We sell building kits that teach mechanics to children of eight and up, and the range lacks a moving hand.
We need a tabletop motorised robot hand kit: a right hand, palm down, that drums its four fingers on the table. The thumb needs no drive.

1. The child sets which finger taps on which beat, by hand and without tools, and can change it at any time. A round has at least six beats, any combination of fingers may tap on each beat, and at least twelve taps can be set in all.
2. A round takes 2.5 to 5 seconds. Each fingertip rises at least 25 mm, and is back on the table before its next beat. The fingers carry nothing.
3. Power comes from two alkaline AAA cells (LR03, IEC 60086-2: up to 10.5 mm across and 44.5 mm long), 3 V in all. One set lasts seven hours of running.
4. Built, it stays within 240 mm long, 165 mm wide and 110 mm high, and under 200 g with cells.
5. If a child holds any moving part, the drive gives way unharmed. Nothing that it moves presses on a hand with more than 5 N.
6. It can be picked up and turned over without losing a piece.
7. The child builds it with one small cross-head screwdriver and at most ten loose screws. There is no soldering, glue or cutting, and it comes apart again.
8. The cells are reached only with a tool, and the screw stays with its cover. A reversed cell makes no contact. A straight pin or paper clip poked in from outside can't short the supply.
9. Use is indoors, on a table.
10. We plan 100,000 kits a year. The maker is a toy moulder. Its moulds open in one line and take at most one side slide each. Factory assembly is limited to small sub-assemblies and the soldering.

---

**Who remembers the pattern**

Four fingers on eight beats make 32 yes-or-no settings. Four motors and a board could hold them, but the child would then program a circuit and see no mechanism. Fixed cams would play only one tune. I choose a drum with loose pegs: one motor turns it, and a peg in a slot is a tap. The drum has eight slots and four tracks 8.4 mm wide, and 16 pegs come with it. A peg is 8 mm wide, so four fit side by side in one slot.

**Fingers as seesaws**

Each finger pivots at its root, 35.5 mm above the table. A round 4.4 mm tail runs about 50 mm back to the drum. A peg presses the tail down, the tip rises, the peg slips off, and the finger falls by its own weight. A return spring would speed the fall, but it would load the drum and give the child four more small pieces to fit.

The pegs reach a radius of 37.6 mm, and a resting tail ends about 30 mm from the drum's axis. The tail is therefore pushed through 19 to 21 degrees, depending on the finger. With 90 to 98 mm from pivot to tip, the lift is at least about 30 mm.

The load is small. A 7 g finger with its centre 50 mm out needs 3.4 N mm, or 0.07 N on its tail. Four at once ask 4 × 0.07 × 37.6 = 10.5 N mm of the drum, and about 13 with friction.

**A tap must end before the next beat**

A peg carries a tail through about 29 degrees of drum rotation. Eight slots are 45 degrees apart, which leaves 16 degrees for the fall. Free fall through 0.37 rad at about 130 rad/s² takes 0.075 s. At 110 degrees a second that is 8 degrees of drum. Ten slots would leave 7 degrees, too few, so eight it is. Slipping past the peg's end and friction use up more; I estimate 3.5 degrees in hand. The fall time is fixed, so any extra drum speed comes out of this margin.

**From 6,000 rpm to 18**

A 130-size motor runs at about 6,000 rpm on 3 V. The drum should turn at 18, a ratio near 326. Spur pairs of 4 to 1 would need five stages. A single-start worm on a 24-tooth gear, then 34/10 and 48/12, does it in three: 24 × 3.4 × 4 = 326. The worm also turns the drive from the upright motor to the level drum.

The motor gives 1.4 N mm at 0.4 A. If a quarter gets through, the drum has 1.4 × 326 × 0.25 = 114 N mm against the 13 that it needs. The teeth are module 0.5, and 3 mm wide on the wheels. Worm, large gear and clutch hub are acetal; the small gear and clutch wheel are nylon, so unlike plastics run together dry. Both compound gears turn on 2 mm steel axles. All bearings are plain, which suits 18 rpm at the drum.

**The clutch sits at the drum**

The worm's lead angle is 5.7 degrees, so it locks when driven backwards. A child who turns the drum by hand would load the gear teeth directly. A clutch on the motor's shaft wouldn't help, so it goes between the last wheel and the drum.

A ring of 12 face teeth with 43 degree ramps is pressed together by a spring. The spring, of 0.5 mm wire, has a rate of about 2.3 N/mm, and 2.7 mm of compression gives 6 N, or 8 N when the teeth ride up 0.8 mm. With friction of 0.2 and contact at the 3.25 mm outer radius, it holds 6 × 3.25 × tan 54° = 27 N mm. Contact further in gives about 18. Both exceed 13. I size the structure for 45 N mm, as friction varies. That puts 45 / 12 = 3.8 N on the last wheel's teeth, and 45 / 28.5 = 1.6 N on a hand at the root of a peg. A 10 N spring of 0.6 mm wire would lift four fingers with more to spare. But it could bring 75 N mm, and so 75 / 12 = 6.3 N on a hand that reaches a rib inside the drum's open left end, 12 mm from the axis.

**Standing it up**

The motor stands in the gearbox's leg, trapped between two shells. The drum sits on the clutch hub's hexagon at one end and on the support's spindle at the other. A drum carried by the hub alone would hang 33.6 mm out from a short plain journal. The drum's axis lies 14.5 mm behind the base, so the cells go at the front, under the finger roots, as a counterweight.

Each finger's trunnions drop into an open cradle on the base. One hinge cover closes all four, with lugs 0.2 mm above the trunnions. The thumb pushes onto a post.

**Cells, and keeping pins out**

The plus ends meet flat plates and the minus ends meet springs 4.2 mm across, whose wire touches on a 3.8 mm circle, inside the smallest 4.3 mm flat. Guide ribs stand 0.5 mm proud of the plates. A cell's tip reaches past them; a reversed cell's flat end doesn't. Moulded ribs separate the terminals, the contact tags and the switch pins, and a sill closes the slot behind the battery cover. Two hooks on the cover hold its screw.

The motor's leads run down the leg into two eyelets in the deck. The child pushes a plastic cap into each, which wedges the bare strands. No lead crosses a moving joint.

**Moulds with one slide**

At 100,000 a year every plastic piece is injection moulded, and the contacts are stamped. Housings, drum, pegs and fingers are ABS, mostly with walls of 1.5 to 2 mm and about a degree of draft. Most moulds open straight. Three need their one slide: the base for the support's socket, the right shell for the screw hole in its foot, and the worm for its bore. The drum parts at its middle web, so its slots widen toward both ends. Straight beads along the slots keep the grip on a peg even.

**What the factory does, and the child**

The factory fits the terminals, contacts, fuse and switch, solders the leads and screws down the switch cover. It also assembles the clutch and presses the worm onto the motor.

The child lays motor, gears and clutch in the right shell and closes it with three screws. One screw from below holds the gearbox to the base. Then come the leads and caps, drum and support, the fingers under their cover with two screws, thumb, cells, battery cover with its one screw, and pegs. That makes seven loose screws, all 2.3 × 8. Everything the child fits comes off in reverse.

**Check against the brief**

Two changes that I call for below are still missing from the model that follows: a guard near the fingers' pivots, to protect the child, and a thicker rod in each finger. It can't be released without them.

Pattern: met on beats and taps, with eight and 16. Missed on "at any time": no peg can enter or leave the slots that stand behind the drum's support, about two of the eight, until the drum has turned on. Whatever carries the drum's left end stands in front of some slots, so I ask the buyer: is it enough that the child can turn the drum on by hand, against the clutch, to free them?

Round time: 3.3 s at 6,000 rpm and 2.6 s at 7,500; the voltage that the fuse takes makes the 3.3 s about 3.5 s. On nearly flat cells, to be tested.

Lift: met, about 30 mm at the worst finger.

Back on the table before the next beat: to be tested. The margin is thin, and a fast motor on fresh cells cuts it to an estimated 1.4 degrees.

Seven hours: to be tested. At 0.11 A it takes 0.77 Ah from the cells.

Size: met, 214 × 146 × 96 mm with fingers raised and thumb swung out.

Mass: about 170 g by estimate, 23 g of it cells; to be weighed.

Giving way: by the clutch, whose real slipping torque is to be tested.

Under 5 N: met on the drum by calculation, with 1.6 N at its rim and 45 / 12 = 3.8 N at the rib inside its open left end. Missed close to a finger's pivot. Late in its stroke a peg works on a 24 mm arm and presses the tail with 45 / 24 = 1.9 N. On a hand 20 mm ahead of the pivot that becomes 1.9 × 50 / 20 = 4.8 N, but at 17.5 mm, where the outer fingers' roots begin, it is 5.4 N. On a hand under the tail, 15 mm behind the pivot, it is 1.9 × 50 / 15 = 6.3 N. The hinge cover and the fingers' roots must be shaped so that no hand gets nearer than 25 mm to a pivot, which leaves 1.9 × 50 / 25 = 3.8 N. How to keep a fingertip out there and still leave each tail its swing has to be worked out. The clutch may hold only 18 N mm against the 13 needed, so lifting four fingers at once has to be tested.

Turning over: the fingers are held by their cover. The push fits of thumb, pegs and support are to be tested.

Build: met, with seven loose screws and one screwdriver.

Cells behind a tool, captive screw: met by the layout; the hooks' life is to be tested.

Reversed cell: to be tested. At the plate that joins the two cells, only one guide rib catches the cell.

Pins and clips: to be tested with the ribs in place.

Volume and moulds: met, with one slide at most.

Factory work: met, as it stops at soldering and three sub-assemblies: the wired base, the clutch, and the motor with its worm.

The weakest piece is the finger's rod. A fingertip forced up against its stop with 4 N bends it to 4 × 85 / 8.4 = 40 MPa, close to where ABS yields. A rough hand can bend it, so this stays open: before release the rod must be made thicker, and its cradle's gap and notch widened to suit. The model still has the slender one. Without a fuse, a stalled motor would draw about 0.8 A until the switch is turned off. The factory therefore solders a resettable one to the plus contact. I start with one that holds 0.25 A, above the 0.2 A that the motor takes while the clutch jumps, and trips at 0.5 A. With about 1.5 ohm it costs 0.11 × 1.5 = 0.17 V in running, and leaves a stalled motor 3 / (3 / 0.8 + 1.5) = 0.57 A. That is little above its trip point, so the rating has to be confirmed by test: the fuse must let the motor start, and trip before the motor gets hot.

design.py (build123d, millimetres) builds the pieces and their assembly, and ends with product, the parts list, where each made piece names the folder of its shop programs. Its other words: bodies: what moves as one, the first standing still; joins: how the copies of a body hold; joints: a tree, each at 0 in the pose drawn; holds_by: the pair that keeps a setting, or hand, or load; lifts_off: kept on by its weight, or free to be pulled out; flexible: thin and springy; stops: copies that meet at the end of a range; couples: gears, screws, belts and cables; followers: pushed along until they touch; cables: drawn only; order: each copy with the way it comes from, and how far; show: about six seconds of the product at work; yearly: how many are made in a year; spec: the ratings, loads, sizes and flows of such a product; drives: what moves each axis; tools: tool points with their payload. Part 1 of 2:

FILE: design.py
"""Motorised robot hand: a pegged drum at the wrist, turned by one motor, lifts four fingers and lets them tap.

x runs toward the thumb, y from the base's front edge back to the wrist, z up from the table.
"""

from collections import namedtuple
from functools import cache
from math import acos, asin, atan2, cos, degrees, hypot, pi, radians, sin, sqrt, tan

from build123d import *


Bow = namedtuple("Bow", "x y")  # in an outline: a point on the arc between its two neighbours
Finger = namedtuple("Finger", "kind x y fan knuckle lift")
Shape = namedtuple("Shape", "tail root first middle second tip under mark")

# ---- All mouldings
WALL = 1.5
RIB = 1.2
DRAFT = 1
FINE_DRAFT = 0.6  # ribs and bores
PLAY = 0.15  # between mouldings that nest
LEAD_IN = 0.4
GRIP = 0.05  # interference of the terminals in the base, on top of a knurl
SHAFT_GRIP = 0.02  # of acetal on a knurled shaft: 1% of strain, which it bears for good
CRUSH, CRUSH_W = 0.09, 0.55  # interference across crush ribs, and their width

# ---- Thread-forming screws 2.3 x 8
SCREW_D, SCREW_L, SCREW_HEAD_D, SCREW_HEAD_H = 2.3, 8, 4.4, 1.9
PILOT_D, CLEAR_D, COUNTERBORE_D = 1.85, 2.6, 5.2
BOSS_D, CUP_D = 4.6, 7.2  # the boss that takes the thread, and the cup that takes the head

# ---- Base
BASE_LEFT, BASE_RIGHT, BASE_BACK, WRIST_LEFT, WRIST_FRONT = -37, 44.8, 75.5, -29.5, 35.5
SKIRT_H, SKIRT_R, SKIRT_EDGE_R = 10, 6, 0.5
LEDGE_FRONT, LEDGE_H = 1.2, 12.7
HUMP_LEFT, HUMP_FRONT, HUMP_BACK, HUMP_H, HUMP_BEVEL = -32.3, 4.5, 34.5, 24.3, 2
DECK_H, DECK_FALL = 11.5, 5.5  # height behind the hump, and degrees at which the deck falls to the rear
SOCKET_RIM_H, SOCKET_GROW = 12, 1.8
LEAD_HOLE_D, LEAD_HOLES = 4.8, (52, 67.5)
MOUNT_X, MOUNT_FRONT, MOUNT_H = (-25.5, -17.7), 51, 21.2
PLUG_Y, PLUG_Z, PLUG_END = (52.8, 73.4), (11.3, 19.7), -19.5  # the support's plug in the mount
POSTS, POST_D, POST_H = ((-21.4, 10.3), (30.3, 15.8)), 5, 39
THUMB_POST, THUMB_POST_D, THUMB_POST_H, LUG_W, LUG_H = (51, 26.5), 6.4, 10.5, 7, 5.5
CRADLE_W, CRADLE_L, CRADLE_GAP, CRADLE_H, CRADLE_FLARE = 9, 10.4, 5.1, 39.5, 6

# ---- Cell bay, for two AAA cells (IEC LR03: 10.5 x 44.5 at most)
CELL_D, CELL_L, CELL_PIP_D, CELL_PIP_H = 10.3, 44.3, 3.7, 1.2
CELL_YS, CELL_Z = (13.2, 24.8), 16
BAY_X, SADDLE_XS, SADDLE_D = (-14.5, 36), (0, 21.5), 10.8
BAY_MID = sum(BAY_X) / 2
LID_Z, LID_Y, LID_W = (8, 9.5), (3, 33.5), 54
LID_SCREW, EAR_D, EAR_PAD_H, EAR_BOSS_H = (BAY_MID, 40), 10.6, 12.2, 19
TAB_XS, TAB_W, TAB_Y, TAB_Z, LID_SLIDE = (BAY_MID - 12, BAY_MID + 12), 6, (0.3, 4.2), (9.1, 10.6), 1.4
HOOK_W, HOOK_L, HOOK_TIP, HOOK_CATCH = 2.2, 5.6, 1.2, 0.35  # two hooks on the cover keep its screw captive
HOOK_GAP = SCREW_HEAD_D + 0.3
STRIP, STRIP_BEND_R, CONTACT_W, CONTACT_H = 0.3, 0.4, 6.6, 9.8
BARB_Z, BARB_H, BARB_BITE = (7, 9), 0.35, 0.15  # a barb on each edge of a contact bites into a guide rib
GUIDE_PROUD, GUIDE_Z = 0.5, 11.5  # the guides stand proud of the plates: a cell's pip reaches its plate, a reversed cell doesn't
PARTITION_L = 3  # a rib between the plus and the minus tag stands higher than their solder joints, and shields the fuse's first leg
SILL_Y = HUMP_BACK - WALL  # the front of the sill on which the cover shuts at the rear
SIGN_L, SIGN_W, SIGN_H, SIGN_OFF = 4, 0.9, 0.3, 16  # plus and minus in the bay, and how far from its middle
TAG_W, TAG_H, TAG_SHOULDER, BRIDGE_W = 3, 7.5, 2.5, CONTACT_W + CELL_YS[1] - CELL_YS[0]
CLIP_GAP, CLIP_NOTCH, TAG_FREE = 1.65, 0.5, 2  # a contact clips over the bay's end wall, its tag bent so many degrees further than it sits
# A spring's end coil lies within the flat of a cell's negative end (IEC 60086-2, LR03: 4.3 across at least)
CELL_SPRING_D, CELL_SPRING_WIRE, CELL_SPRING_COILS, CELL_SPRING_FREE = 4.2, 0.4, 4, 8.5
CONTACT_FACE = (CLIP_GAP - WALL) / 2 + STRIP
CELL_SPRING_L = BAY_X[1] - BAY_X[0] - 2 * CONTACT_FACE - CELL_L

# ---- Miniature slide switch and terminals
SWITCH_SIZE, SWITCH_AT, SWITCH_TRAVEL = (5, 11.6, 5.7), (-35.2, 21, 5.55), 3
KNOB, KNOB_L, KNOB_GROOVES, SWITCH_PIN_L = 3, 6, 3, 3
# Resettable fuse, a disc on two legs: the first is soldered to the plus tag, the second ends FUSE_GAP short of it and takes the lead
FUSE_D, FUSE_T, FUSE_LEG, FUSE_PITCH, FUSE_REACH, FUSE_GAP, FUSE_ASIDE = 7.4, 3.1, 0.5, 5.1, 8, 3.2, 1.1
SWITCH_COVER_Z, SWITCH_COVER_RIGHT, SWITCH_SEAT = (1.1, 2.6), -17, 3.2
SWITCH_SCREWS = ((-25.5, 10.3), (-25.5, 28.6))
TERMINALS, TERMINAL_BOSS_D, TERMINAL_Z = ((9, 64), (-8.7, 64)), 7, (6.3, 13.5)
EYELET_D, EYELET_BORE, EYELET_L, EYELET_RIM_D, EYELET_RIM_H = 3.9, 3, 4.5, 5.6, 0.5
BARRIER_L, BARRIER_Z = 7, 3  # a rib between the terminals, so that no straight pin can bridge them
GUARD_AT = (-11.2, 57.5)  # a like rib between the minus terminal and the switch's pins
LEAD_D, STRAND_D, LEAD_PINCH = 1.2, 0.13, 0.2  # AWG 28, seven strands; a cap's head pinches the insulation on the eyelet's rim
CAP_AF, CAP_H, CAP_STEM = 6.4, 3.8, 5
CAP_STEM_D, CAP_CORE_D, CAP_RIB_W, CAP_GRIP = 2.9, 1.3, 0.4, 0.06  # the strands lie in a gap of 0.05, and press 0.08 into the stem

# ---- Drum and pegs
DRUM_AXIS = (90, 58)  # y, z
SLOTS, TRACK = 8, 8.4
DRUM_W = 4 * TRACK
DRUM_R, DRUM_WALL, TRACK_STEP, DRUM_SEAM, RAIL_R, RAIL_TIP = 25.8, 1.9, 0.35, 0.2, 28.5, 1.4
SLOT_R, CHANNEL_W, FLANGE_R, HUB_D = 23.6, 5.9, 20, 9
SPOKE_ROOT, SPOKE_END = 8, 12
HEX_AF, HEX_L, SPINDLE_D, END_PLAY = 5.3, 10.5, 4.4, 0.3
HEX_RIB_L = 3  # the crush ribs stand only at the socket's floor, so that a child can push the drum home
PEG_L, PEG_W, PEG_T, PEG_CORNER = 14, 8, 2.4, 1.8
CRUSH_R = 27.9  # the bead on each rail that pinches the pegs
KEY_AT, KEY_W, KEY_H = 3.3, 1, 0.5  # the slot's rib and the peg's groove
DRUM_TURN = -0.7  # degrees that the top slot has gone past upright
# x of the pegs as the owner has set them, slot by slot from the top one forward; the tracks lie at -12.6, -4.2, 4.2 and 12.6
PROGRAM = ((-12, 4.2), (-1.8,), (-12.6, 12.6), (-4.2, 4.2, 12.6), (-4.2, 12.6), (-12.6, -4.2, 4.2), (-12.6, 12.6), (-1.8,))

# ---- Drum support, sizes in y and z
SUPPORT_X, SUPPORT_RIM_X, SUPPORT_FOOT_X = -19.3, -23, -29.5
SUPPORT_BACK, SUPPORT_TOP, UPRIGHT_FRONT, ARM_Z, FOOT_Y, FOOT_BOTTOM = 100, 63.5, 84, (21.5, 41), (51.5, 74.7), 10.3
SUPPORT_WALL, SPINDLE_L, COLLAR_D = 2, 8.8, 7
SUPPORT_VENTS, SUPPORT_VENT_PITCH, SUPPORT_VENT_L, SUPPORT_DUMMY = 10, 2.3, 9.5, (91.5, 30)

# ---- Gearbox, sizes in y and z; the shells part at GEARBOX_X
GEARBOX_X, HEAD_HALF, LEG_HALF, SPINE_HALF, BULGE_HALF = 32, 13, 11, 8.7, 7
HEAD_FRONT, HEAD_STEP, HEAD_BACK, HEAD_TOP, BROW_TOP, CHIN = 42.5, 53.5, 99.5, 72.7, 63.5, 46.5
JAW = ((66.5, 37.3), (HEAD_BACK, 43.3))
LEG_FRONT, LEG_SAG, LEG_BACK, SPINE_BACK, FOOT_Z = 42.8, 3.8, 68.5, 73.7, 7.5
BULGE_R, EDGE_R, LIP_H, LIP_W = 14.5, 1, 1, 0.7
TOP_PAD_Y, TOP_PAD_HALF, TOP_PAD_H = (79, 89.5), 7, 1.2
PANEL_Y, PANEL_Z, PANEL_H = (69.5, 79.5), (50.3, 68.5), 2.5
PANEL_WINDOWS = ((52.5, 58.8), (59.8, 62.5), (63.5, 66.5))
BEAD_Y, BEAD_ZS, BEAD_W, BEAD_H = 85, (55, 60.6, 64.6), 0.9, 0.4
REAR_VENTS, FRONT_VENTS, VENT_PITCH = (12, (88.7, 97), 48), (4, (53.5, 60.5), 56.7), 1.65  # count, span in y, lowest z
SHORT_VENTS, SHORT_VENT_BY = (7, 8), 1.7  # two of the rear vents begin further back
DUMMY_SCREW, DUMMY_D = (57, 52.5), 4.4
SHELL_SCREWS, SHELL_SEAT, BOSS_SOCKET = ((49, 59), (82.5, 44), (57, 13.7)), 2.8, 1.3
SPIGOT_Y, SPIGOT_D, SPIGOT_END, SPIGOT_TOP = 60, 5.2, 4.2, 9.8
FLOOR_RIB_Z = 2.5  # two ribs under the base's socket carry the spigot's pull
JOURNAL_D, JOURNAL_RING_D, JOURNAL_RING_H = 12.4, 15.5, 1

# ---- Motor (130 size, as FA-130) and gears: 24 x 34/10 x 48/12 = 326 to 1
MOTOR_D, MOTOR_FLATS, MOTOR_L, MOTOR_SHAFT_L, MOTOR_OVERALL = 20.1, 15.1, 25, 9.4, 38
NOSE_D, NOSE_L, END_CAP_D, END_CAP_L = 6.15, 1.7, 10, 2.3
MOTOR_Y, MOTOR_Z, MOTOR_RIBS, MOTOR_TAG = 56.5, 45.8, (27, 39), 5.5  # MOTOR_Z: its front face
MOTOR_HEEL, LEAD_GROOVE = MOTOR_Z - MOTOR_L - 0.3, 1  # the rib under the motor, and the grooves in it that pinch the leads
NOSE_RIB_BACK = 61  # the rib over the motor ends 0.7 clear of the worm wheel's teeth
MOTOR_RPM = 6000  # a finger taps 3.5 degrees of the drum before the next slot's peg arrives, and 1.4 with a fast motor on fresh cells (7500)
MODULE, PRESSURE_ANGLE, BACKLASH = 0.5, 20, 0.1
SMALL_TEETH, SMALL_PINION, LARGE_TEETH, LARGE_PINION, CLUTCH_TEETH = 24, 10, 34, 12, 48
SMALL_SHIFT, LARGE_SHIFT = 0.4, 0.3  # of each gear's pinion; the wheel that it drives has as much less
WORM_D, WORM_L, WORM_VENT_D, LEAD = 6, 10, 1, pi * MODULE
WEB_HUB_R, WEB_RIM, WEB_DEPTH = 2.2, 2, 1  # the recess in a wheel's face; its rim is measured from the pitch circle
GATES, GATE_PAD_D = 3, 1.2  # each wheel is gated on its face, between hub and teeth, where nothing runs
FACE, SHAFT_D, BORE_D, AXLE_L, AXLE_CHAMFER, GEAR_PLAY = 3, 2, 2.1, 23, 0.3, 0.2
SMALL_X, LARGE_X = (-1.5, 5.8), (-4, 5)  # the ends of each compound gear, from the parting
RATIO = SMALL_TEETH * LARGE_TEETH / SMALL_PINION * CLUTCH_TEETH / LARGE_PINION
LARGE_AXIS = (DRUM_AXIS[0] - MODULE * (LARGE_PINION + CLUTCH_TEETH) / 2, DRUM_AXIS[1])
SMALL_Y = MOTOR_Y + WORM_D / 2 - MODULE + MODULE * SMALL_TEETH / 2
SMALL_AXIS = (SMALL_Y, LARGE_AXIS[1] - sqrt((MODULE * (SMALL_PINION + LARGE_TEETH) / 2) ** 2 - (LARGE_AXIS[0] - SMALL_Y) ** 2))

HUB_SHOULDER, HUB_FLANGE, HUB_FLANGE_D, HUB_NECK_D = DRUM_W / 2 + END_PLAY, (20.7, 22.7), 15, 6.5
RATCHET_X, RATCHET_TEETH, RATCHET_H = 25.5, 12, 0.8
CLUTCH_WHEEL_X, CLUTCH_HUB_R = 28.3, 3.2
CLUTCH_SPRING_D, CLUTCH_SPRING_WIRE, CLUTCH_SPRING_COILS, CLUTCH_SPRING_L, CLUTCH_SPRING_FREE = 5, 0.5, 3, 5, 7.7
CLUTCH_COLLAR_D, CLUTCH_COLLAR_L, CLUTCH_SHAFT_X, KNURL = 5.4, 2, (14, 43), (0.5, 4.5)
CLUTCH_COLLAR_X = CLUTCH_WHEEL_X + FACE + CLUTCH_SPRING_L
SLEEVE_D, SLEEVE_L = 3.7, 3  # the collar's sleeve centres the spring
# The collar bears on a flange of the shaft, and the shaft bottoms in the hub: these two stops set the spring's length
SHAFT_FLANGE_D, SHAFT_FLANGE_X = 3.2, (CLUTCH_COLLAR_X + 1.2, CLUTCH_COLLAR_X + 1.8)
HOLD_TORQUE, JUMP_TORQUE = 0.027, 0.045

# ---- Fingers
PIVOT_Z, REST = 35.5, 15  # at rest a tail rises at REST degrees, and the tip is on the table
DROOP = 3  # degrees that a finger sinks past its rest when the hand is picked up, its trunnions against their keepers
ROD_D, TRUNNION_L, NOTCH_D = 4.4, 9.8, 4.65
FINGER_WALL, FINGER_BEVEL, ROOT_HALF, TIP_HALF, FINGER_SOLE = 1.8, 1.1, 7.8, 5.5, -15
# Side profiles: along the rod from the pivot, and height above the rod. first and second are the two knuckle ridges.
SHAPES = {
    "Inner": Shape(
        tail=50.8,
        root=((19, 8.2), Bow(27, 9.3), (37, 9.3)),
        first=((34.3, 8.8), (36.4, 11), (41.3, 12), (45.8, 12.4), (48, 10.3)),
        middle=((45, 10.4), Bow(59, 11.7), (72, 9.9)),
        second=((69.2, 10), (71.4, 11.9), (81, 9.6), (82, 7.2)),
        tip=((78.6, 9.1), Bow(91.3, 1.2), (97.8, -12)),
        under=((19, -6.3), Bow(26, -5), (33, -3), (42.3, -3), (47.5, -0.5), Bow(58, -0.8), (68.5, 0), (73.7, -2.5), Bow(79, -9), (86, -12.2),
               (92.3, -11.9), (97.5, -10.6)),
        mark=3,
    ),
    "Outer": Shape(
        tail=49.8,
        root=((17.5, 7.6), Bow(24, 8.3), (34, 8.2)),
        first=((31.4, 7.8), (33.4, 10), (39, 10.9), (44, 10.8), (46, 8.5)),
        middle=((43, 8.6), Bow(56.5, 9.6), (71, 7.5)),
        second=((68, 7.6), (70.5, 9.3), (78.2, 6.7), (79.6, 3.4)),
        tip=((76.3, 5.8), Bow(85.7, -2.9), (90.5, -14)),
        under=((17.5, -6.5), Bow(24, -5.6), (31, -4), (41, -4), (46, -2), Bow(56.5, -2.8), (66.5, -2), (70.6, -3.5), Bow(75.5, -10.3), (81.5, -14.2),
               (86.5, -13.5), (90.2, -12.5)),
        mark=4,
    ),
}
# Pivot, degrees fanned toward -x, how far ahead of the pivot its knuckle stands, and degrees lifted as drawn.
FINGERS = {
    "little": Finger("Outer", -28.8, 15.2, 19, 5.7, 0),
    "ring": Finger("Inner", -11.7, 11.2, 8.5, 6.6, 0),
    "middle": Finger("Inner", 4.3, 12, 1, 7.3, 21.2),
    "index": Finger("Outer", 20.4, 13.5, -7.5, 8.6, 21.4),
}

# ---- Hinge cover
BAR_Z = (41, 45.3)
BAR = ((-32.8, 25.9, 2), (-38.4, 13.5, 2), (-18.6, 4.4), (25.5, 4.9), (38.4, 10.2, 2), (32.2, 23.6, 2), (23.3, 19.4), (-18.3, 18.9))
KNUCKLE_D, KNUCKLE_Z, KNUCKLE_BEVEL = 11, (40.3, 48.2), 1
KNUCKLES = [(f.x - f.knuckle * sin(radians(f.fan)), f.y - f.knuckle * cos(radians(f.fan))) for f in FINGERS.values()]
TENDON_W, TENDON_H, TENDON_BEVEL, TENDON_BACK, KEEPER_L, KEEPER_GAP, CUP_BOTTOM = 4, 2.3, 1, 6, 4, 0.2, 38

# ---- Thumb: plan of its three bones and two knuckles
THUMB_BONES = (
    ((45.5, 40.3), (45.5, 21), (55.5, 13.2), (63, 28.3)),
    ((54.8, 12), (61, -7), (77, -2.3), (68.4, 21.5)),
    ((61.8, -9), Bow(61.3, -22), (65.3, -29.2), (70, -30.3), (77.4, -9)),
)
THUMB_KNUCKLES = (
    ((51, 12.4), (54.6, 9), (69.6, 19.1), (70.3, 24.2), (67.6, 29.3), (61.4, 32.2)),
    ((58.8, -6), (59.5, -10.8), (76.8, -13), (81, -6.8), (78.6, -0.3)),
)
THUMB_ROOM = ((47.1, 37.2), (47.1, 21.9), (56.3, 14.6), (62.3, -5.6), (63.3, -11), Bow(63.2, -22), (66.2, -27.7), (68.9, -28.3), (75, -10.5),
              (75, -2.3), (66.8, 20.5), (61.5, 27.3))
THUMB_BONE_Z, THUMB_KNUCKLE_Z, THUMB_PARTING, BONE_BEVEL, THUMB_KNUCKLE_BEVEL = (0.8, 12.1), (0.1, 14.3), 1.5, 1.5, 2
THUMB_SWING = (-4.9, 3)


# ---------------------------------------------------------------- Sketches and features that the pieces share


def outline(*points, plane=Plane.XY):
    """A face inside these points. A third number rounds that corner."""
    with BuildSketch(plane) as sketch:
        with BuildLine():
            for here, there, beyond in zip(points, points[1:] + points[:1], points[2:] + points[:2]):
                if isinstance(there, Bow):
                    ThreePointArc(here[:2], tuple(there), beyond[:2])
                elif not isinstance(here, Bow):
                    Line(here[:2], there[:2])
        make_face()
        for x, y, radius in (p for p in points if len(p) == 3):
            fillet(sketch.vertices().sort_by_distance((x, y, 0))[0], radius)
    return sketch.sketch


def rectangle(xs, ys, radius=0):
    corner = (radius,) if radius else ()
    (x0, x1), (y0, y1) = sorted(xs), sorted(ys)
    return outline((x0, y0, *corner), (x1, y0, *corner), (x1, y1, *corner), (x0, y1, *corner))


def about(middle, width):
    return middle - width / 2, middle + width / 2


def grown(span, by):
    return span[0] - by, span[1] + by


def inset(sketch, by):
    with BuildSketch() as smaller:
        add(sketch)
        offset(amount=-by, kind=Kind.INTERSECTION)
    return smaller.sketch


def hexagon(across_flats):
    with BuildSketch() as sketch:
        RegularPolygon(across_flats / 2, 6, major_radius=False)
    return sketch.sketch


def tapered(sketch, start, end, angle=DRAFT, bevel=0, rounding=0):
    """The sketch drawn along z: true to size at start, leaning in toward end, whose edge may be bevelled or rounded."""
    way = 1 if end > start else -1
    with BuildPart() as body:
        extrude(Pos(Z=start) * sketch, amount=end - start, dir=(0, 0, 1))
        if angle:
            draft(body.faces().filter_by(lambda f: abs(f.normal_at().Z) < 0.5), Plane((0, 0, start), z_dir=(0, 0, way)), angle)
        last = body.faces().sort_by(Axis.Z)[-1 if way > 0 else 0].edges()
        if bevel:
            chamfer(last, bevel)
        if rounding:
            fillet(last, rounding)
    return body.part


def turned(*profile, at=(0, 0)):
    """A profile of (radius, z) revolved about a line along z."""
    with BuildPart() as body:
        revolve(outline(*profile, plane=Plane.XZ), Axis.Z)
    return Pos(*at) * body.part


def pin(at, d, start, end, angle=FINE_DRAFT, bevel=0, mouth=0):
    """A boss or a core pin: d across at start, narrowing toward end. bevel breaks its end; mouth gives the hole a lead-in."""
    way = 1 if end > start else -1
    radius = lambda z: d / 2 - abs(z - start) * tan(radians(angle))
    first = [(d / 2 + mouth, start), (radius(start + way * mouth), start + way * mouth)] if mouth else [(d / 2, start)]
    last = [(radius(end - way * bevel), end - way * bevel), (radius(end) - bevel, end)] if bevel else [(radius(end), end)]
    return turned((0, start), *first, *last, (0, end), at=at)


def boss(at, d, tip, root, bevel=0):
    """A boss that is d across at its tip and widens toward its root."""
    return pin(at, d + 2 * abs(root - tip) * tan(radians(FINE_DRAFT)), root, tip, bevel=bevel)


def pilot(at, mouth, end):
    return pin(at, PILOT_D, mouth, end, mouth=0.3)


def ribbed(loose, tight, at=(0, 0)):
    """The room for a hand's push fit: loose all round, but for three crush ribs that reach in as far as tight"""
    with BuildPart() as room:
        add(loose)
        with Locations(at), PolarLocations(0, 3, start_angle=30):
            Box(CUP_D, CRUSH_W, 2 * DRUM_W, align=(Align.MIN, Align.CENTER, Align.CENTER), mode=Mode.SUBTRACT)
        add(tight)
    return room.part


def across(points, half, plane=Plane.YZ):
    """An outline on an upright plane, drawn to both sides of it."""
    with BuildPart() as body:
        extrude(outline(*points, plane=plane), amount=half, both=True)
    return body.part


def dummy_screw(at, d, face, way):
    """A moulded likeness of a slotted screw head."""
    with BuildPart() as head:
        add(pin((0, 0), d, face - way * 0.2, face + way * 0.7, bevel=0.3))
        with Locations(Location((0, 0, face + way * 0.7), (0, 0, -45))):
            Box(d + 1, 1, 1, mode=Mode.SUBTRACT)
    return Pos(*at) * head.part


def gear_outline(teeth, shift=0):
    """Involute teeth, the first one on +x."""
    angle = radians(PRESSURE_ANGLE)
    pitch = MODULE * teeth / 2
    base, root, tip = pitch * cos(angle), pitch + MODULE * (shift - 1.25), pitch + MODULE * (shift + 1)
    involute = lambda a: tan(a) - a
    half = lambda r: (MODULE * (pi / 2 + 2 * shift * tan(angle)) - BACKLASH / 2) / (2 * pitch) + involute(angle) - involute(acos(min(base / r, 1)))
    low = max(base, root)
    points = []
    for k in range(teeth):
        spot = lambda r, side: (r * cos(2 * pi * k / teeth + side * half(r)), r * sin(2 * pi * k / teeth + side * half(r)))
        flank = lambda side: [spot(root, side)] * (root < base) + [spot(low, side), Bow(*spot((low + tip) / 2, side)), spot(tip, side)]
        points += flank(-1) + flank(1)[::-1]
    return outline(*points)


def ratchet(z, way):
    """The ridges and the hollows of a ring of face teeth, about a face at z that looks along way."""
    reach = HUB_NECK_D
    side, high = reach * tan(pi / RATCHET_TEETH / 2), reach * RATCHET_H / HUB_NECK_D
    rings = []
    for sign in (way, -way):
        with BuildPart() as wedge:
            tooth = ((-side, 0), (side, 0), (0, sign * high))
            loft([outline(*[(f * y, z + f * h) for y, h in tooth], plane=Plane.YZ.offset(f * reach)) for f in (0.1, 1)], ruled=True)
        with BuildPart() as ring:
            with PolarLocations(0, RATCHET_TEETH, start_angle=0 if sign > 0 else 180 / RATCHET_TEETH):
                add(wedge.part)
            if sign == way:
                add(pin((0, 0), HUB_NECK_D, z - 1, z + 1, angle=0), mode=Mode.INTERSECT)
        rings.append(ring.part)
    return rings


def pivot(finger):
    """A finger's cradle in plan: x along the trunnions, -y toward the tip."""
    return Location((finger.x, finger.y, 0), (0, 0, -finger.fan))


# ---------------------------------------------------------------- Base


def leg_plan(grow):
    """The gearbox's leg in plan, grown all round."""
    x, half, spine = GEARBOX_X, LEG_HALF + grow, SPINE_HALF + grow
    front, back, end = LEG_FRONT + LEG_SAG - grow / 2, LEG_BACK + grow, SPINE_BACK + grow
    return outline((x - half, front), Bow(x, LEG_FRONT - grow), (x + half, front), (x + half, back), (x + spine, back), (x + spine, end),
                   (x - spine, end), (x - spine, back), (x - half, back))


def ear_plan(grow):
    (x, y), r = LID_SCREW, EAR_D / 2 + grow
    slide = LID_SLIDE if grow else 0
    return outline((x - r, LID_Y[1] - 1), (x + r, LID_Y[1] - 1), (x + r, y + slide), Bow(x, y + slide + r), (x - r, y + slide))


def ear_pad_plan():
    """The pad over the battery cover's ear, which blends into a ledge along the hump's back."""
    (x, y), r, left, right = LID_SCREW, EAR_D / 2 + WALL + 0.6, WRIST_LEFT + 1, BASE_RIGHT - 1
    return outline((left, HUMP_BACK - 2), (right, HUMP_BACK - 2), (right, WRIST_FRONT), (x + r, WRIST_FRONT, 3), (x + r, y + LID_SLIDE),
                   Bow(x, y + LID_SLIDE + r), (x - r, y + LID_SLIDE), (x - r, WRIST_FRONT, 3), (left, WRIST_FRONT))


def deck(wall):
    """The wrist's sloping deck, or the room under it."""
    left, right, front, back = WRIST_LEFT + wall, BASE_RIGHT - wall, HUMP_BACK - 3, BASE_BACK - wall
    notch_x, notch_y = GEARBOX_X + SPINE_HALF + SOCKET_GROW - wall, LEG_BACK + SOCKET_GROW - wall
    with BuildPart() as body:
        add(tapered(outline((left, front), (right, front), (right, notch_y), (notch_x, notch_y), (notch_x, back), (left, back)), 0, LEDGE_H))
        split(bisect_by=Plane((0, HUMP_BACK, DECK_H - wall), z_dir=(0, sin(radians(DECK_FALL)), cos(radians(DECK_FALL)))), keep=Keep.BOTTOM)
    return body.part


def skirt_plan(wall, back=WRIST_FRONT):
    return outline((BASE_LEFT + wall, wall, SKIRT_R - wall), (BASE_RIGHT - wall, wall, SKIRT_R - wall), (BASE_RIGHT - wall, back - wall),
                   (BASE_LEFT + wall, back - wall))


def ledge(wall):
    left, right, front, back = HUMP_LEFT + wall, BASE_RIGHT - wall, LEDGE_FRONT + wall, HUMP_BACK - wall
    plan = outline((left, front, 3 - wall), (right, front, SKIRT_R - wall), (right, back), (left, back))
    return tapered(plan, 0, LEDGE_H - wall, rounding=0 if wall else SKIRT_EDGE_R)


def hump(wall):
    left, right, front, back, cut = HUMP_LEFT + wall, BASE_RIGHT - wall, HUMP_FRONT + wall, HUMP_BACK - wall, HUMP_BEVEL
    plan = outline((left + cut, front), (right - cut, front), (right, front + cut), (right, back), (left, back), (left, front + cut))
    return tapered(plan, 0, HUMP_H - wall, bevel=HUMP_BEVEL - 0.6 * wall)


def stop_height(angle):
    """Height of a cradle's end wall on whose outer edge the rod lies when it dips at this angle and has levered its trunnions up."""
    return PIVOT_Z + KEEPER_GAP - CRADLE_L / 2 * tan(radians(angle)) - ROD_D / 2 / cos(radians(angle))


def full_lift(finger):
    """Degrees that a finger rises until its rod meets the front of its knuckle, and is pressed down into its cradle."""
    ahead, above = finger.knuckle + KNUCKLE_D / 2, KNUCKLE_Z[0] - PIVOT_Z
    return round(REST + degrees(atan2(above, ahead) - asin(ROD_D / 2 / hypot(ahead, above))), 1)


@cache
def cradle():
    """Two notched cheeks for the trunnions; the front wall catches a finger that hangs free, and the rear wall stays clear of its tail."""
    r, flare = NOTCH_D / 2, (CRADLE_H + 1 - PIVOT_Z) * tan(radians(CRADLE_FLARE))
    seat = PIVOT_Z + r - ROD_D / 2 - 0.03
    with BuildPart() as body:
        add(tapered(rectangle(about(0, CRADLE_W), about(0, CRADLE_L - 0.2)), CRADLE_H, SKIRT_H - 1, -FINE_DRAFT))
        chamfer(body.faces().sort_by(Axis.Z)[-1].edges().filter_by(Axis.X), 1)
        add(tapered(rectangle(about(0, CRADLE_GAP), about(0, CRADLE_L - 2 * WALL)), CRADLE_H, HUMP_H, FINE_DRAFT), mode=Mode.SUBTRACT)
        add(tapered(rectangle(about(0, CRADLE_GAP), about(0, 2 * CRADLE_L)), CRADLE_H, stop_height(REST + DROOP), FINE_DRAFT), mode=Mode.SUBTRACT)
        add(across(((-r, seat), Bow(0, seat - r), (r, seat), (r + flare, CRADLE_H + 1), (-r - flare, CRADLE_H + 1)), CRADLE_W), mode=Mode.SUBTRACT)
    return body.part


def lug(wall):
    (x, y), r = THUMB_POST, LUG_W / 2 - wall
    return tapered(outline((BASE_RIGHT - 3, y - r), (x, y - r), Bow(x + r, y), (x, y + r), (BASE_RIGHT - 3, y + r)), 0, LUG_H - wall)


def mount_pocket():
    """The socket in the mount for the support's plug, open toward -x"""
    with BuildPart() as pocket:
        add(tapered(rectangle(PLUG_Y, PLUG_Z), MOUNT_X[0] - 0.2, PLUG_END + 0.2, angle=0))
    return Plane.YZ.location * pocket.part


def make_base():
    ceiling, screw = HUMP_H - WALL, (GEARBOX_X, SPIGOT_Y)
    with BuildPart() as base:
        # Outside: skirt, ledge, battery hump and deck, and all that stands on them
        add(tapered(skirt_plan(0), 0, SKIRT_H, rounding=SKIRT_EDGE_R))
        add(ledge(0))
        add(hump(0))
        add(deck(0))
        add(tapered(leg_plan(SOCKET_GROW), 0, SOCKET_RIM_H))
        add(tapered(ear_pad_plan(), LID_Z[1], EAR_PAD_H, rounding=0.6))
        add(tapered(rectangle(MOUNT_X, (MOUNT_FRONT, BASE_BACK)), 0, MOUNT_H, bevel=0.5))
        add(lug(0))
        add(pin(THUMB_POST, THUMB_POST_D + 0.1, 0, THUMB_POST_H, bevel=LEAD_IN))
        for at in TERMINALS:
            add(pin(at, TERMINAL_BOSS_D, TERMINAL_Z[0], TERMINAL_Z[1], DRAFT, bevel=LEAD_IN))
        with Locations(*[pivot(finger) for finger in FINGERS.values()]):
            add(cradle())
        for at in POSTS:
            add(boss(at, POST_D, POST_H, ceiling, bevel=0.3))

        # Hollowed from below
        add(tapered(skirt_plan(WALL), 0, SKIRT_H - WALL), mode=Mode.SUBTRACT)
        add(ledge(WALL), mode=Mode.SUBTRACT)
        add(hump(WALL), mode=Mode.SUBTRACT)
        add(deck(WALL), mode=Mode.SUBTRACT)
        add(tapered(ear_plan(0.6), 0, EAR_PAD_H - WALL), mode=Mode.SUBTRACT)
        add(tapered(rectangle(grown(MOUNT_X, -WALL), (MOUNT_FRONT + WALL, BASE_BACK - WALL)), 0, PLUG_Z[0] - WALL), mode=Mode.SUBTRACT)
        add(lug(WALL), mode=Mode.SUBTRACT)
        add(pin(THUMB_POST, THUMB_POST_D - 2 * WALL, 0, THUMB_POST_H - WALL), mode=Mode.SUBTRACT)

        # Cell bay: end walls with notches and guides for the contacts, two saddles, and the signs
        for x, way in zip(BAY_X, (-1, 1)):
            with BuildPart():
                add(tapered(rectangle((x, x + way * WALL), (HUMP_FRONT + 1, HUMP_BACK - 1)), LID_Z[1], ceiling + 0.1, -0.5))
                add(hump(WALL / 2), mode=Mode.INTERSECT)
            for ys in [about(y, CONTACT_W) for y in CELL_YS] if way < 0 else [about(sum(CELL_YS) / 2, BRIDGE_W)]:
                deep = CLIP_NOTCH + STRIP_BEND_R / 2  # the wall's edges clear the clip's bends
                add(tapered(rectangle(about(x, 5), grown(ys, 0.2)), LID_Z[1], LID_Z[1] + deep, angle=0), mode=Mode.SUBTRACT)
                for y, side in zip(grown(ys, BARB_H - BARB_BITE + 0.05), (-1, 1)):
                    guide = rectangle((x + way * WALL / 2, x - way * (CONTACT_FACE + GUIDE_PROUD)), (y, y + side * RIB))
                    add(tapered(guide, GUIDE_Z, ceiling + 0.1, -0.5))
        # A partition between the tags and a sill behind the cells keep a pin or a paper clip from shorting them
        partition = rectangle((BAY_X[0] - WALL / 2, BAY_X[0] - WALL - PARTITION_L), about(sum(CELL_YS) / 2, RIB))
        add(tapered(partition, LID_Z[1], ceiling + 0.1, -0.5))
        add(tapered(rectangle(grown(BAY_X, WALL / 2), (SILL_Y, SILL_Y + RIB)), EAR_PAD_H - 1, LID_Z[1]))
        for y, way in zip(CELL_YS, (-1, 1)):
            plus, minus = BAY_MID + way * SIGN_OFF, BAY_MID - way * SIGN_OFF
            for x, along, aside in ((plus, SIGN_L, SIGN_W), (plus, SIGN_W, SIGN_L), (minus, SIGN_L, SIGN_W)):
                add(tapered(rectangle(about(x, along), about(y, aside)), ceiling + 0.1, ceiling - SIGN_H, angle=0))
        for x in SADDLE_XS:
            with BuildPart():
                add(tapered(rectangle(about(x, RIB), (HUMP_FRONT + 1, HUMP_BACK - 1)), ceiling + 0.1, CELL_Z + 1.5, FINE_DRAFT))
                add(hump(WALL / 2), mode=Mode.INTERSECT)
                with Locations(*[(x, y, CELL_Z) for y in CELL_YS]):
                    Cylinder(SADDLE_D / 2, 2 * RIB, rotation=(0, 90, 0), mode=Mode.SUBTRACT)
        add(boss(LID_SCREW, BOSS_D, EAR_BOSS_H, EAR_PAD_H - 1))
        add(boss(LID_SCREW, BOSS_D, LID_Z[1], EAR_PAD_H - 1))
        add(tapered(rectangle(about(LID_SCREW[0], RIB), (HUMP_BACK - 1, LID_SCREW[1])), EAR_PAD_H - 1, EAR_BOSS_H - 1, FINE_DRAFT))
        add(pilot(LID_SCREW, LID_Z[1], EAR_BOSS_H), mode=Mode.SUBTRACT)
        for x in TAB_XS:  # windows through which the cover's tabs reach onto the skirt
            add(tapered(rectangle(about(x, TAB_W + 0.6), (-1, HUMP_FRONT + 0.1)), LEDGE_H + 0.1, TAB_Z[0] - 0.1), mode=Mode.SUBTRACT)
            add(tapered(rectangle(about(x, TAB_W + 0.8), (WALL, HUMP_FRONT)), 0, TAB_Z[0] - 0.1), mode=Mode.SUBTRACT)

        # Gearbox socket, with a cup for the spigot and two holes for the motor's leads
        add(tapered(leg_plan(SOCKET_GROW - 0.4), SOCKET_RIM_H - WALL, FOOT_Z - WALL))
        add(boss(screw, SPIGOT_D + 2 * RIB, SPIGOT_END - RIB, FOOT_Z))
        for side in (-1, 1):
            reach = (GEARBOX_X + side * (SPIGOT_D / 2 + 0.5), GEARBOX_X + side * (LEG_HALF + WALL / 2))
            add(tapered(rectangle(reach, about(SPIGOT_Y, WALL)), FOOT_Z - 1, FLOOR_RIB_Z, FINE_DRAFT))
        add(tapered(leg_plan(PLAY), FOOT_Z, SOCKET_RIM_H, -DRAFT), mode=Mode.SUBTRACT)
        add(pin(screw, SPIGOT_D + 0.3, FOOT_Z, SPIGOT_END, mouth=0.3), mode=Mode.SUBTRACT)
        add(pin(screw, CLEAR_D, SPIGOT_END, 0, angle=0), mode=Mode.SUBTRACT)
        for y in LEAD_HOLES:
            add(pin((GEARBOX_X, y), LEAD_HOLE_D, FOOT_Z, FOOT_Z - WALL, angle=0), mode=Mode.SUBTRACT)

        # Terminals and switch
        for at in TERMINALS:
            add(boss(at, TERMINAL_BOSS_D - 0.4, TERMINAL_Z[0], TERMINAL_Z[0] + 2))
            add(pin(at, EYELET_D - GRIP, TERMINAL_Z[0], TERMINAL_Z[1] - WALL, angle=0, mouth=0.3), mode=Mode.SUBTRACT)
        (plus_x, y), (minus_x, _) = TERMINALS
        add(tapered(rectangle(about((plus_x + minus_x) / 2, RIB), about(y, BARRIER_L)), TERMINAL_Z[0] + 1.5, BARRIER_Z, FINE_DRAFT))
        add(tapered(rectangle(about(GUARD_AT[0], BARRIER_L), about(GUARD_AT[1], RIB)), TERMINAL_Z[0] + 2, BARRIER_Z, FINE_DRAFT))
        for at in SWITCH_SCREWS:
            add(boss(at, BOSS_D, SWITCH_SEAT + RIB, ceiling + 0.1))
            add(pilot(at, SWITCH_SEAT + RIB, ceiling - 1), mode=Mode.SUBTRACT)
        for way in (-1, 1):
            y = SWITCH_AT[1] + way * (SWITCH_SIZE[1] / 2 + PLAY)
            add(tapered(rectangle((BASE_LEFT + 1, HUMP_LEFT + 1), (y, y + way * WALL)), SKIRT_H - 1, SWITCH_COVER_Z[1], FINE_DRAFT))
        add(tapered(rectangle(about(BASE_LEFT, 4), about(SWITCH_AT[1], KNOB + SWITCH_TRAVEL + 0.8)), 0, SWITCH_AT[2] + KNOB / 2 + 0.3), mode=Mode.SUBTRACT)

        add(mount_pocket(), mode=Mode.SUBTRACT)
        for at in POSTS:
            add(pilot(at, POST_H, POST_H - SCREW_L - 0.5), mode=Mode.SUBTRACT)
            add(pin(at, POST_D - 2 * RIB, ceiling, POST_H - SCREW_L - 0.5 - RIB), mode=Mode.SUBTRACT)  # coring
    return base.part


def make_battery_cover():
    root, catch, tip = HOOK_GAP / 2 + 0.1, LID_Z[0] - HOOK_L, LID_Z[0] - HOOK_L - HOOK_TIP
    hook = ((root, LID_Z[0]), (HOOK_GAP / 2, catch), (SCREW_HEAD_D / 2 - HOOK_CATCH, catch), (SCREW_HEAD_D / 2 - HOOK_CATCH, catch - 0.2),
            (HOOK_GAP / 2, tip), (root + RIB - 0.2, tip), (root + WALL, LID_Z[0]))
    with BuildPart() as cover:
        with BuildSketch(Plane.XY.offset(LID_Z[0])) as plan:
            add(rectangle(about(BAY_MID, LID_W), LID_Y, 1))
            add(ear_plan(0))
            fillet(plan.vertices().filter_by(lambda v: abs(v.Y - LID_Y[1]) < 0.01 and abs(v.X - BAY_MID) < EAR_D), 3)
        extrude(amount=LID_Z[1] - LID_Z[0])
        for x in TAB_XS:
            add(tapered(rectangle(about(x, TAB_W), TAB_Y), *TAB_Z, angle=0, bevel=0.3))
        for x in SADDLE_XS:
            add(tapered(rectangle(about(x, RIB), grown(CELL_YS, 4.5)), LID_Z[1], CELL_Z - CELL_D / 2 - PLAY))
        # The screw's head snaps past the hooks once, and stays behind them; a window above the barbs lets the core form them
        with BuildPart():
            with Locations(LID_SCREW), PolarLocations(0, 2):
                add(across(hook, HOOK_W, Plane.XZ))
            add(tapered(rectangle(about(LID_SCREW[0], EAR_D), about(LID_SCREW[1], HOOK_W)), LID_Z[0], tip), mode=Mode.INTERSECT)
        add(tapered(rectangle(about(LID_SCREW[0], 2 * root), about(LID_SCREW[1], HOOK_W)), *LID_Z, -DRAFT), mode=Mode.SUBTRACT)
        add(pin(LID_SCREW, CLEAR_D, *LID_Z, angle=0), mode=Mode.SUBTRACT)
    return cover.part


def make_switch_cover():
    (low, top), right, back = SWITCH_COVER_Z, SWITCH_COVER_RIGHT, WRIST_FRONT - WALL - 0.2
    left, front = BASE_LEFT + WALL + 0.2, WALL + 0.2
    with BuildPart() as cover:
        add(tapered(outline((left, front, SKIRT_R - WALL), (right, front), (right, back), (left, back)), low, top, angle=0))
        add(tapered(rectangle((BASE_LEFT + 0.1, left), about(SWITCH_AT[1], KNOB + SWITCH_TRAVEL + 0.2)), low, SWITCH_AT[2] - KNOB / 2 - 0.3, angle=0))
        # A side wall toward the cells, a rear wall that leaves a gap for the leads, and two stops behind the switch
        add(tapered(rectangle((right - RIB, right), (front, back - 4)), top, LID_Z[0], FINE_DRAFT))
        add(tapered(rectangle((WRIST_LEFT + WALL, right - 6), (back - RIB, back)), top, LID_Z[0] - 1, FINE_DRAFT))
        behind = SWITCH_AT[0] + SWITCH_SIZE[0] + 0.1
        for way in (-1, 1):
            add(tapered(rectangle((behind, behind + 3), about(SWITCH_AT[1] + way * 5, RIB)), top, SWITCH_AT[2] + 1, FINE_DRAFT))
        for at in SWITCH_SCREWS:
            add(boss(at, CUP_D, SWITCH_SEAT + RIB, top))
            add(pin(at, COUNTERBORE_D - 0.2, low, SWITCH_SEAT), mode=Mode.SUBTRACT)
            add(pin(at, CLEAR_D, SWITCH_SEAT, SWITCH_SEAT + RIB, angle=0), mode=Mode.SUBTRACT)
    return cover.part

def barb_outline():
    """Out from a contact's edge, and up from its root: a step that holds, and a ramp that leads in."""
    return (0, BARB_Z[0]), (BARB_H, BARB_Z[0]), (BARB_H, BARB_Z[0] + 0.4), (0, BARB_Z[1])


def clip(width):
    """A barbed plate for the cell on +x, and a narrow tag that returns round the wall's edge at z = 0"""
    half, r = CLIP_GAP / 2, STRIP_BEND_R
    out, bottom = half + STRIP, -STRIP
    section = ((out, CONTACT_H), (half, CONTACT_H), (half, 0, r), (-half, 0, r), (-half, TAG_H), (-out, TAG_H), (-out, bottom, r + STRIP),
               (out, bottom, r + STRIP))
    with BuildPart() as strip:
        add(across(section, width / 2, Plane.XZ))
        for side in (-1, 1):
            add(tapered(rectangle((-2, 0), (side * TAG_W / 2, side * width)), TAG_SHOULDER, TAG_H + 1, angle=0), mode=Mode.SUBTRACT)
            barb = [(side * (width / 2 + y), z) for y, z in barb_outline()]
            add(across(barb, STRIP / 2, Plane.YZ.offset(half + STRIP / 2)))
    return strip.part


def make_cell_contact():
    return clip(CONTACT_W)


def make_bridge_contact():
    return clip(BRIDGE_W)


def coil(d, wire, length):
    with BuildPart() as spring:
        with BuildSketch():
            Circle(d / 2)
            Circle(d / 2 - wire, mode=Mode.SUBTRACT)
        extrude(amount=length)
    return spring.part


def make_cell_spring():
    return coil(CELL_SPRING_D, CELL_SPRING_WIRE, CELL_SPRING_L)


def make_terminal():
    """An eyelet; its rim lies under z = 0."""
    bore, r, rim = EYELET_BORE / 2, EYELET_D / 2, EYELET_RIM_D / 2
    with BuildPart() as eyelet:
        add(turned((bore + 0.2, -EYELET_RIM_H), (rim, -EYELET_RIM_H), (rim, 0), (r, 0), (r, EYELET_L - 0.2), (r - 0.15, EYELET_L), (bore, EYELET_L),
                   (bore, 0.2 - EYELET_RIM_H)))
    return eyelet.part


def make_terminal_cap():
    """Its round, hollow stem springs the leads' strands against the eyelet, wherever they lie; three thin ribs hold it in."""
    with BuildPart() as cap:
        with PolarLocations(0, 3, start_angle=90):
            Box(EYELET_BORE, CAP_RIB_W, CAP_STEM, align=(Align.MIN, Align.CENTER, Align.MIN))
        add(pin((0, 0), EYELET_BORE + CAP_GRIP, 0, CAP_STEM - LEAD_IN, angle=0, bevel=0.2), mode=Mode.INTERSECT)
        add(pin((0, 0), CAP_STEM_D, 0, CAP_STEM, angle=0, bevel=0.3))
        add(pin((0, 0), CAP_CORE_D, CAP_STEM, 0), mode=Mode.SUBTRACT)
        with BuildSketch(mode=Mode.PRIVATE) as head:
            RegularPolygon(CAP_AF / 2, 8, major_radius=False, rotation=22.5)
        add(tapered(head.sketch, 0, -CAP_H, bevel=0.5))
    return cap.part


# ---------------------------------------------------------------- Gearbox: x and y of a shell are the hand's y and z


def shell_body(wall):
    """Half of the gearbox, from the parting at z = 0 outward, or the room in it."""
    front, back, top, brow, chin = HEAD_FRONT + wall, HEAD_BACK - wall, HEAD_TOP - wall, BROW_TOP - wall, CHIN + wall
    (jaw_y, jaw_z), (_, nape_z) = JAW
    r, blend = ((), ()) if wall else ((EDGE_R + 0.6,), (EDGE_R,))
    head = outline((front, chin, *r), (jaw_y + wall, chin), (jaw_y + wall, jaw_z + 1.2 * wall, *r), (back, nape_z + 0.8 * wall, *r), (back, top, *r),
                   (HEAD_STEP + wall, top, *r), (HEAD_STEP + wall, brow, *blend), (front, brow, *r))
    lean = tan(radians(DRAFT))
    half, spine, end = LEG_HALF - wall, SPINE_HALF - wall, SPINE_BACK - wall
    section = ((LEG_FRONT + wall, 0), Bow(LEG_FRONT + wall + LEG_SAG / 4, half / 2), (LEG_FRONT + LEG_SAG + wall / 2, half),
               (LEG_BACK - wall - 0.1, half), (LEG_BACK - wall, spine), (end - spine * lean, spine), (end, 0))
    with BuildPart() as body:
        add(across(section, HEAD_TOP, Plane.XZ))
        add(tapered(rectangle((0, HEAD_BACK), (FOOT_Z + wall, CHIN + 3)), 0, HEAD_HALF, FINE_DRAFT), mode=Mode.INTERSECT)
        add(tapered(head, 0, HEAD_HALF - wall, rounding=0 if wall else EDGE_R))
        with BuildPart():
            add(pin(DRUM_AXIS, 2 * (BULGE_R - wall), 0, BULGE_HALF - wall, DRAFT, bevel=0 if wall else 0.6))
            split(bisect_by=Plane.YZ.offset(HEAD_BACK - 3))
    return body.part


def motor_outline(grow):
    """The motor's section on the plane of a shell's x and z."""
    with BuildSketch(Plane.XZ) as section:
        with Locations((MOTOR_Y, 0)):
            Circle(MOTOR_D / 2 + grow)
            Rectangle(2 * MOTOR_D, MOTOR_FLATS + 2 * grow, mode=Mode.INTERSECT)
    return section.sketch


def along_leg(y, d, start, end):
    """A cylinder in the parting plane, along the leg."""
    return Rot(-90, 0, 0) * pin((y, 0), d, start, end, angle=0)


@cache
def half_shell():
    """What both shells have: the skin, the top pad, the motor's cradle and the notches for its leads."""
    leg_floor = LEG_HALF - WALL
    with BuildPart() as shell:
        add(shell_body(0))
        (near, far), crown = TOP_PAD_Y, HEAD_TOP + TOP_PAD_H
        pad = outline((near - 1, HEAD_TOP - 2), (far + 1, HEAD_TOP - 2), (far - 1, crown), (near + 1, crown))
        add(tapered(pad, 0, TOP_PAD_HALF, bevel=0.9))
        add(shell_body(WALL), mode=Mode.SUBTRACT)
        with BuildPart():
            for z in MOTOR_RIBS:
                add(tapered(rectangle((LEG_FRONT, LEG_BACK), about(z, RIB)), leg_floor + 0.1, 2, FINE_DRAFT))
            extrude(motor_outline(0.1), amount=-HEAD_TOP, mode=Mode.SUBTRACT)
            add(tapered(rectangle((LEG_FRONT, NOSE_RIB_BACK), (MOTOR_Z + 0.05, MOTOR_Z + 0.05 + WALL)), leg_floor + 0.1, 0, FINE_DRAFT))
            add(tapered(rectangle(about(MOTOR_Y, 7), (MOTOR_HEEL - WALL, MOTOR_HEEL)), leg_floor + 0.1, 2, FINE_DRAFT))
            add(along_leg(MOTOR_Y, NOSE_D + PLAY, MOTOR_Z - 1, MOTOR_Z + 3), mode=Mode.SUBTRACT)
            add(along_leg(MOTOR_Y, END_CAP_D + 0.2, MOTOR_HEEL - 3, MOTOR_HEEL + 1), mode=Mode.SUBTRACT)
            add(shell_body(WALL / 2), mode=Mode.INTERSECT)
        for y in LEAD_HOLES:
            add(along_leg(y, 3, FOOT_Z - 1, FOOT_Z + WALL + 0.5), mode=Mode.SUBTRACT)
    return shell.part


def lip(grow):
    """The lip along the head's top and the leg's back that keeps the shells in line"""
    top, back = HEAD_TOP - WALL, SPINE_BACK - WALL
    runs = (((HEAD_STEP + 4, HEAD_BACK - 4), (top - 0.1 * bool(grow), top + LIP_W)), ((back - 0.1 * bool(grow), back + LIP_W), (FOOT_Z + 4, JAW[0][1] - 3)))
    return [rectangle(grown(xs, grow), grown(ys, grow)) for xs, ys in runs]


def axle_seat(at, gear_end):
    """A blind hole, true to size at its floor, in the boss beside a gear."""
    mouth, floor = gear_end + GEAR_PLAY, AXLE_L / 2 + GEAR_PLAY
    return pin(at, BORE_D + 2 * (floor - mouth) * tan(radians(FINE_DRAFT)), mouth, floor, mouth=0.25)


def web(at, toward):
    """Ties a screw boss to the wall next to it"""
    (y, z), (dy, dz) = at, toward
    spans = [(c, c + way * (CUP_D / 2 + 2)) if way else about(c, 2.6) for c, way in ((y, dy), (z, dz))]
    with BuildPart() as tie:
        add(tapered(rectangle(*spans), HEAD_HALF, 0.3, FINE_DRAFT))
        add(shell_body(WALL / 2), mode=Mode.INTERSECT)
    return tie.part


def make_right_shell():
    floor, face, root = HEAD_HALF - WALL, HEAD_HALF, LEG_HALF - WALL
    with BuildPart() as shell:
        add(half_shell())
        for run in lip(0):
            add(tapered(run, 0, -LIP_H, angle=0))
        add(along_leg(SPIGOT_Y, SPIGOT_D, SPIGOT_END, SPIGOT_TOP))
        # A gusset ties the spigot to the side wall and to the lowest screw's cup, and a rib ties that cup to the motor's heel
        (near, far), low, (y, z) = about(SPIGOT_Y, SPIGOT_D + 0.6), FOOT_Z + WALL / 2, SHELL_SCREWS[2]
        gusset = outline((near, low), (far, low), (far, SPIGOT_TOP + 0.2), (SPIGOT_Y + 0.5, z - 1), (near, z - 1))
        add(tapered(gusset, root + 0.1, 0, FINE_DRAFT))
        add(tapered(rectangle(about(y, WALL), (z, MOTOR_HEEL - WALL / 2)), root + 0.1, END_CAP_D / 2 + 0.5, FINE_DRAFT))
        add(Rot(-90, 0, 0) * pilot((SPIGOT_Y, 0), SPIGOT_END, SPIGOT_END - RIB + SCREW_L + 0.5), mode=Mode.SUBTRACT)
        add(web(SHELL_SCREWS[0], (-1, 0)))
        with BuildPart():  # strain relief for the motor's leads
            rib = (MOTOR_HEEL - WALL, MOTOR_HEEL)
            add(tapered(rectangle((LEG_FRONT, LEG_BACK), rib), root + 0.1, END_CAP_D / 2 + 1, FINE_DRAFT))
            add(shell_body(WALL / 2), mode=Mode.INTERSECT)
            for y in about(MOTOR_Y, 2 * MOTOR_TAG):
                add(tapered(rectangle(about(y, LEAD_GROOVE), grown(rib, 1)), root, 0, -FINE_DRAFT), mode=Mode.SUBTRACT)

        # Seats of the two axles and of the clutch's shaft
        for at, end in ((SMALL_AXIS, SMALL_X[1]), (LARGE_AXIS, LARGE_X[1]), (DRUM_AXIS, CLUTCH_COLLAR_X + CLUTCH_COLLAR_L - GEARBOX_X)):
            add(boss(at, BOSS_D, end + GEAR_PLAY, floor + 0.1))
            add(axle_seat(at, end), mode=Mode.SUBTRACT)

        # Mock instruments: a panel with three windows, beads, vents and a screw head
        add(tapered(rectangle(PANEL_Y, PANEL_Z, 1), face - 0.1, face + PANEL_H, bevel=0.6))
        for zs in PANEL_WINDOWS:
            add(tapered(rectangle(grown(PANEL_Y, -2), zs), face + PANEL_H, face + 0.8, 3), mode=Mode.SUBTRACT)
        beads = [rectangle((PANEL_Y[1] - 0.5, BEAD_Y), about(z, BEAD_W)) for z in BEAD_ZS]
        beads.append(rectangle(about(BEAD_Y, BEAD_W), (SHELL_SCREWS[1][1] + 3, HEAD_TOP - EDGE_R)))
        for count, (near, far), lowest in (REAR_VENTS, FRONT_VENTS):
            beads += [rectangle((near + SHORT_VENT_BY * (k in SHORT_VENTS), far), about(lowest + k * VENT_PITCH, 0.6)) for k in range(count)]
        add([tapered(bead, face - 0.1, face + BEAD_H, angle=0) for bead in beads])
        add(tapered(rectangle(about(BEAD_Y, BEAD_W), (HEAD_TOP - WALL + 0.2, HEAD_TOP + BEAD_H)), TOP_PAD_HALF - 1, face + BEAD_H, FINE_DRAFT))
        add(dummy_screw(DUMMY_SCREW, DUMMY_D, face, 1))

        for at in SHELL_SCREWS:
            skin = face if at[1] > JAW[0][1] else LEG_HALF
            with BuildPart():
                add(boss(at, CUP_D, 0, skin))
                add(shell_body(WALL / 2), mode=Mode.INTERSECT)
            add(pin(at, COUNTERBORE_D, skin + 1, SHELL_SEAT), mode=Mode.SUBTRACT)
            add(pin(at, BOSS_D + 0.2, 0, BOSS_SOCKET, mouth=0.3), mode=Mode.SUBTRACT)
            add(pin(at, CLEAR_D, BOSS_SOCKET, SHELL_SEAT, angle=0), mode=Mode.SUBTRACT)
        y, z = SHELL_SCREWS[1]  # this cup keeps only the lower half of its socket, so that the clutch wheel can lift past it
        add(tapered(rectangle(about(y, CUP_D + 1), (z + 0.5, z + CUP_D)), 0, BOSS_SOCKET + 0.2, angle=0), mode=Mode.SUBTRACT)
        shaft_end = rectangle(about(MOTOR_Y, SHAFT_D + 1), (SHELL_SCREWS[2][1], MOTOR_HEEL - WALL))  # room for the motor's shaft
        add(tapered(shaft_end, 0, BOSS_SOCKET, angle=0), mode=Mode.SUBTRACT)
    return shell.part


def make_left_shell():
    floor, face = HEAD_HALF - WALL, HEAD_HALF
    with BuildPart() as shell:
        add(half_shell())
        for run in lip(0.1):
            add(tapered(run, 0, LIP_H + PLAY, angle=0), mode=Mode.SUBTRACT)
        add(along_leg(SPIGOT_Y, SPIGOT_D + 0.2, SPIGOT_END, FOOT_Z + WALL + 0.5), mode=Mode.SUBTRACT)
        add(pin(DRUM_AXIS, JOURNAL_RING_D, face - 0.1, face + JOURNAL_RING_H, bevel=0.5))
        add(pin(DRUM_AXIS, JOURNAL_D + 0.25, floor, face + JOURNAL_RING_H, angle=0, mouth=0.3), mode=Mode.SUBTRACT)
        for at, end in ((SMALL_AXIS, -SMALL_X[0]), (LARGE_AXIS, -LARGE_X[0])):
            add(boss(at, BOSS_D - 0.2, end + GEAR_PLAY, floor + 0.1))
            add(axle_seat(at, end), mode=Mode.SUBTRACT)
        add([web(SHELL_SCREWS[0], (0, 1)), web(SHELL_SCREWS[1], (0, -1))])
        for at in SHELL_SCREWS:
            root = floor if at[1] > JAW[0][1] else LEG_HALF - WALL
            add(boss(at, BOSS_D, -BOSS_SOCKET, root + 0.1, bevel=0.3))
            add(pilot(at, -BOSS_SOCKET, SCREW_L), mode=Mode.SUBTRACT)
        mirror(about=Plane.XY, mode=Mode.REPLACE)
    return shell.part


def make_worm():
    """Single start, right-handed; a groove lies on +x at the middle of its length."""
    root, pitch, out = WORM_D / 2 - 2.25 * MODULE, WORM_D / 2 - MODULE, WORM_D / 2 + 0.1
    half = lambda r: LEAD / 4 + BACKLASH / 2 + (r - pitch) * tan(radians(PRESSURE_ANGLE))
    with BuildPart() as groove:
        sweep(outline((root, -half(root)), (out, -half(out)), (out, half(out)), (root, half(root)), plane=Plane.XZ),
              Edge.make_helix(LEAD, LEAD, pitch), is_frenet=True)
    with BuildPart() as worm:
        Cylinder(WORM_D / 2, WORM_L, rotation=(0, 0, 90))
        for k in range(-4, 4):
            add(Pos(Z=k * LEAD) * groove.part, mode=Mode.SUBTRACT)
        shoulder = MOTOR_Z + MOTOR_SHAFT_L - SMALL_AXIS[1]  # it is pressed on until the shaft's end meets this
        add(pin((0, 0), SHAFT_D - SHAFT_GRIP, -WORM_L / 2, shoulder, angle=0, mouth=0.3), mode=Mode.SUBTRACT)
        add(pin((0, 0), WORM_VENT_D, shoulder, WORM_L / 2, angle=0), mode=Mode.SUBTRACT)
    return worm.part


def web_span(teeth, hub_r=WEB_HUB_R):
    return hub_r, MODULE * teeth / 2 - WEB_RIM


def web_recess(span, face, floor):
    """The ring that is sunk in a wheel's face, less the pads that take the gates"""
    hub, rim = span
    with BuildPart() as recess:
        add(turned((hub, face), (rim, face), (rim - 0.1, floor), (hub + 0.1, floor)))
        with PolarLocations((hub + rim) / 2, GATES):
            add(boss((0, 0), GATE_PAD_D, face, floor), mode=Mode.SUBTRACT)
    return recess.part


def compound_gear(teeth, shift, pinion, pinion_shift, length):
    """A wheel under z = 0 and its pinion above."""
    with BuildPart() as gear:
        extrude(gear_outline(teeth, shift), amount=FACE, dir=(0, 0, -1))
        extrude(gear_outline(pinion, pinion_shift), amount=length - FACE, dir=(0, 0, 1))
        add(pin((0, 0), BORE_D, -FACE, length - FACE, angle=0, mouth=0.2), mode=Mode.SUBTRACT)
    return gear.part


def make_small_gear():
    return compound_gear(SMALL_TEETH, 0, SMALL_PINION, SMALL_SHIFT, SMALL_X[1] - SMALL_X[0])


def make_large_gear():
    with BuildPart() as gear:
        add(compound_gear(LARGE_TEETH, -SMALL_SHIFT, LARGE_PINION, LARGE_SHIFT, LARGE_X[1] - LARGE_X[0]))
        add(web_recess(web_span(LARGE_TEETH), -FACE, WEB_DEPTH - FACE), mode=Mode.SUBTRACT)
    return gear.part
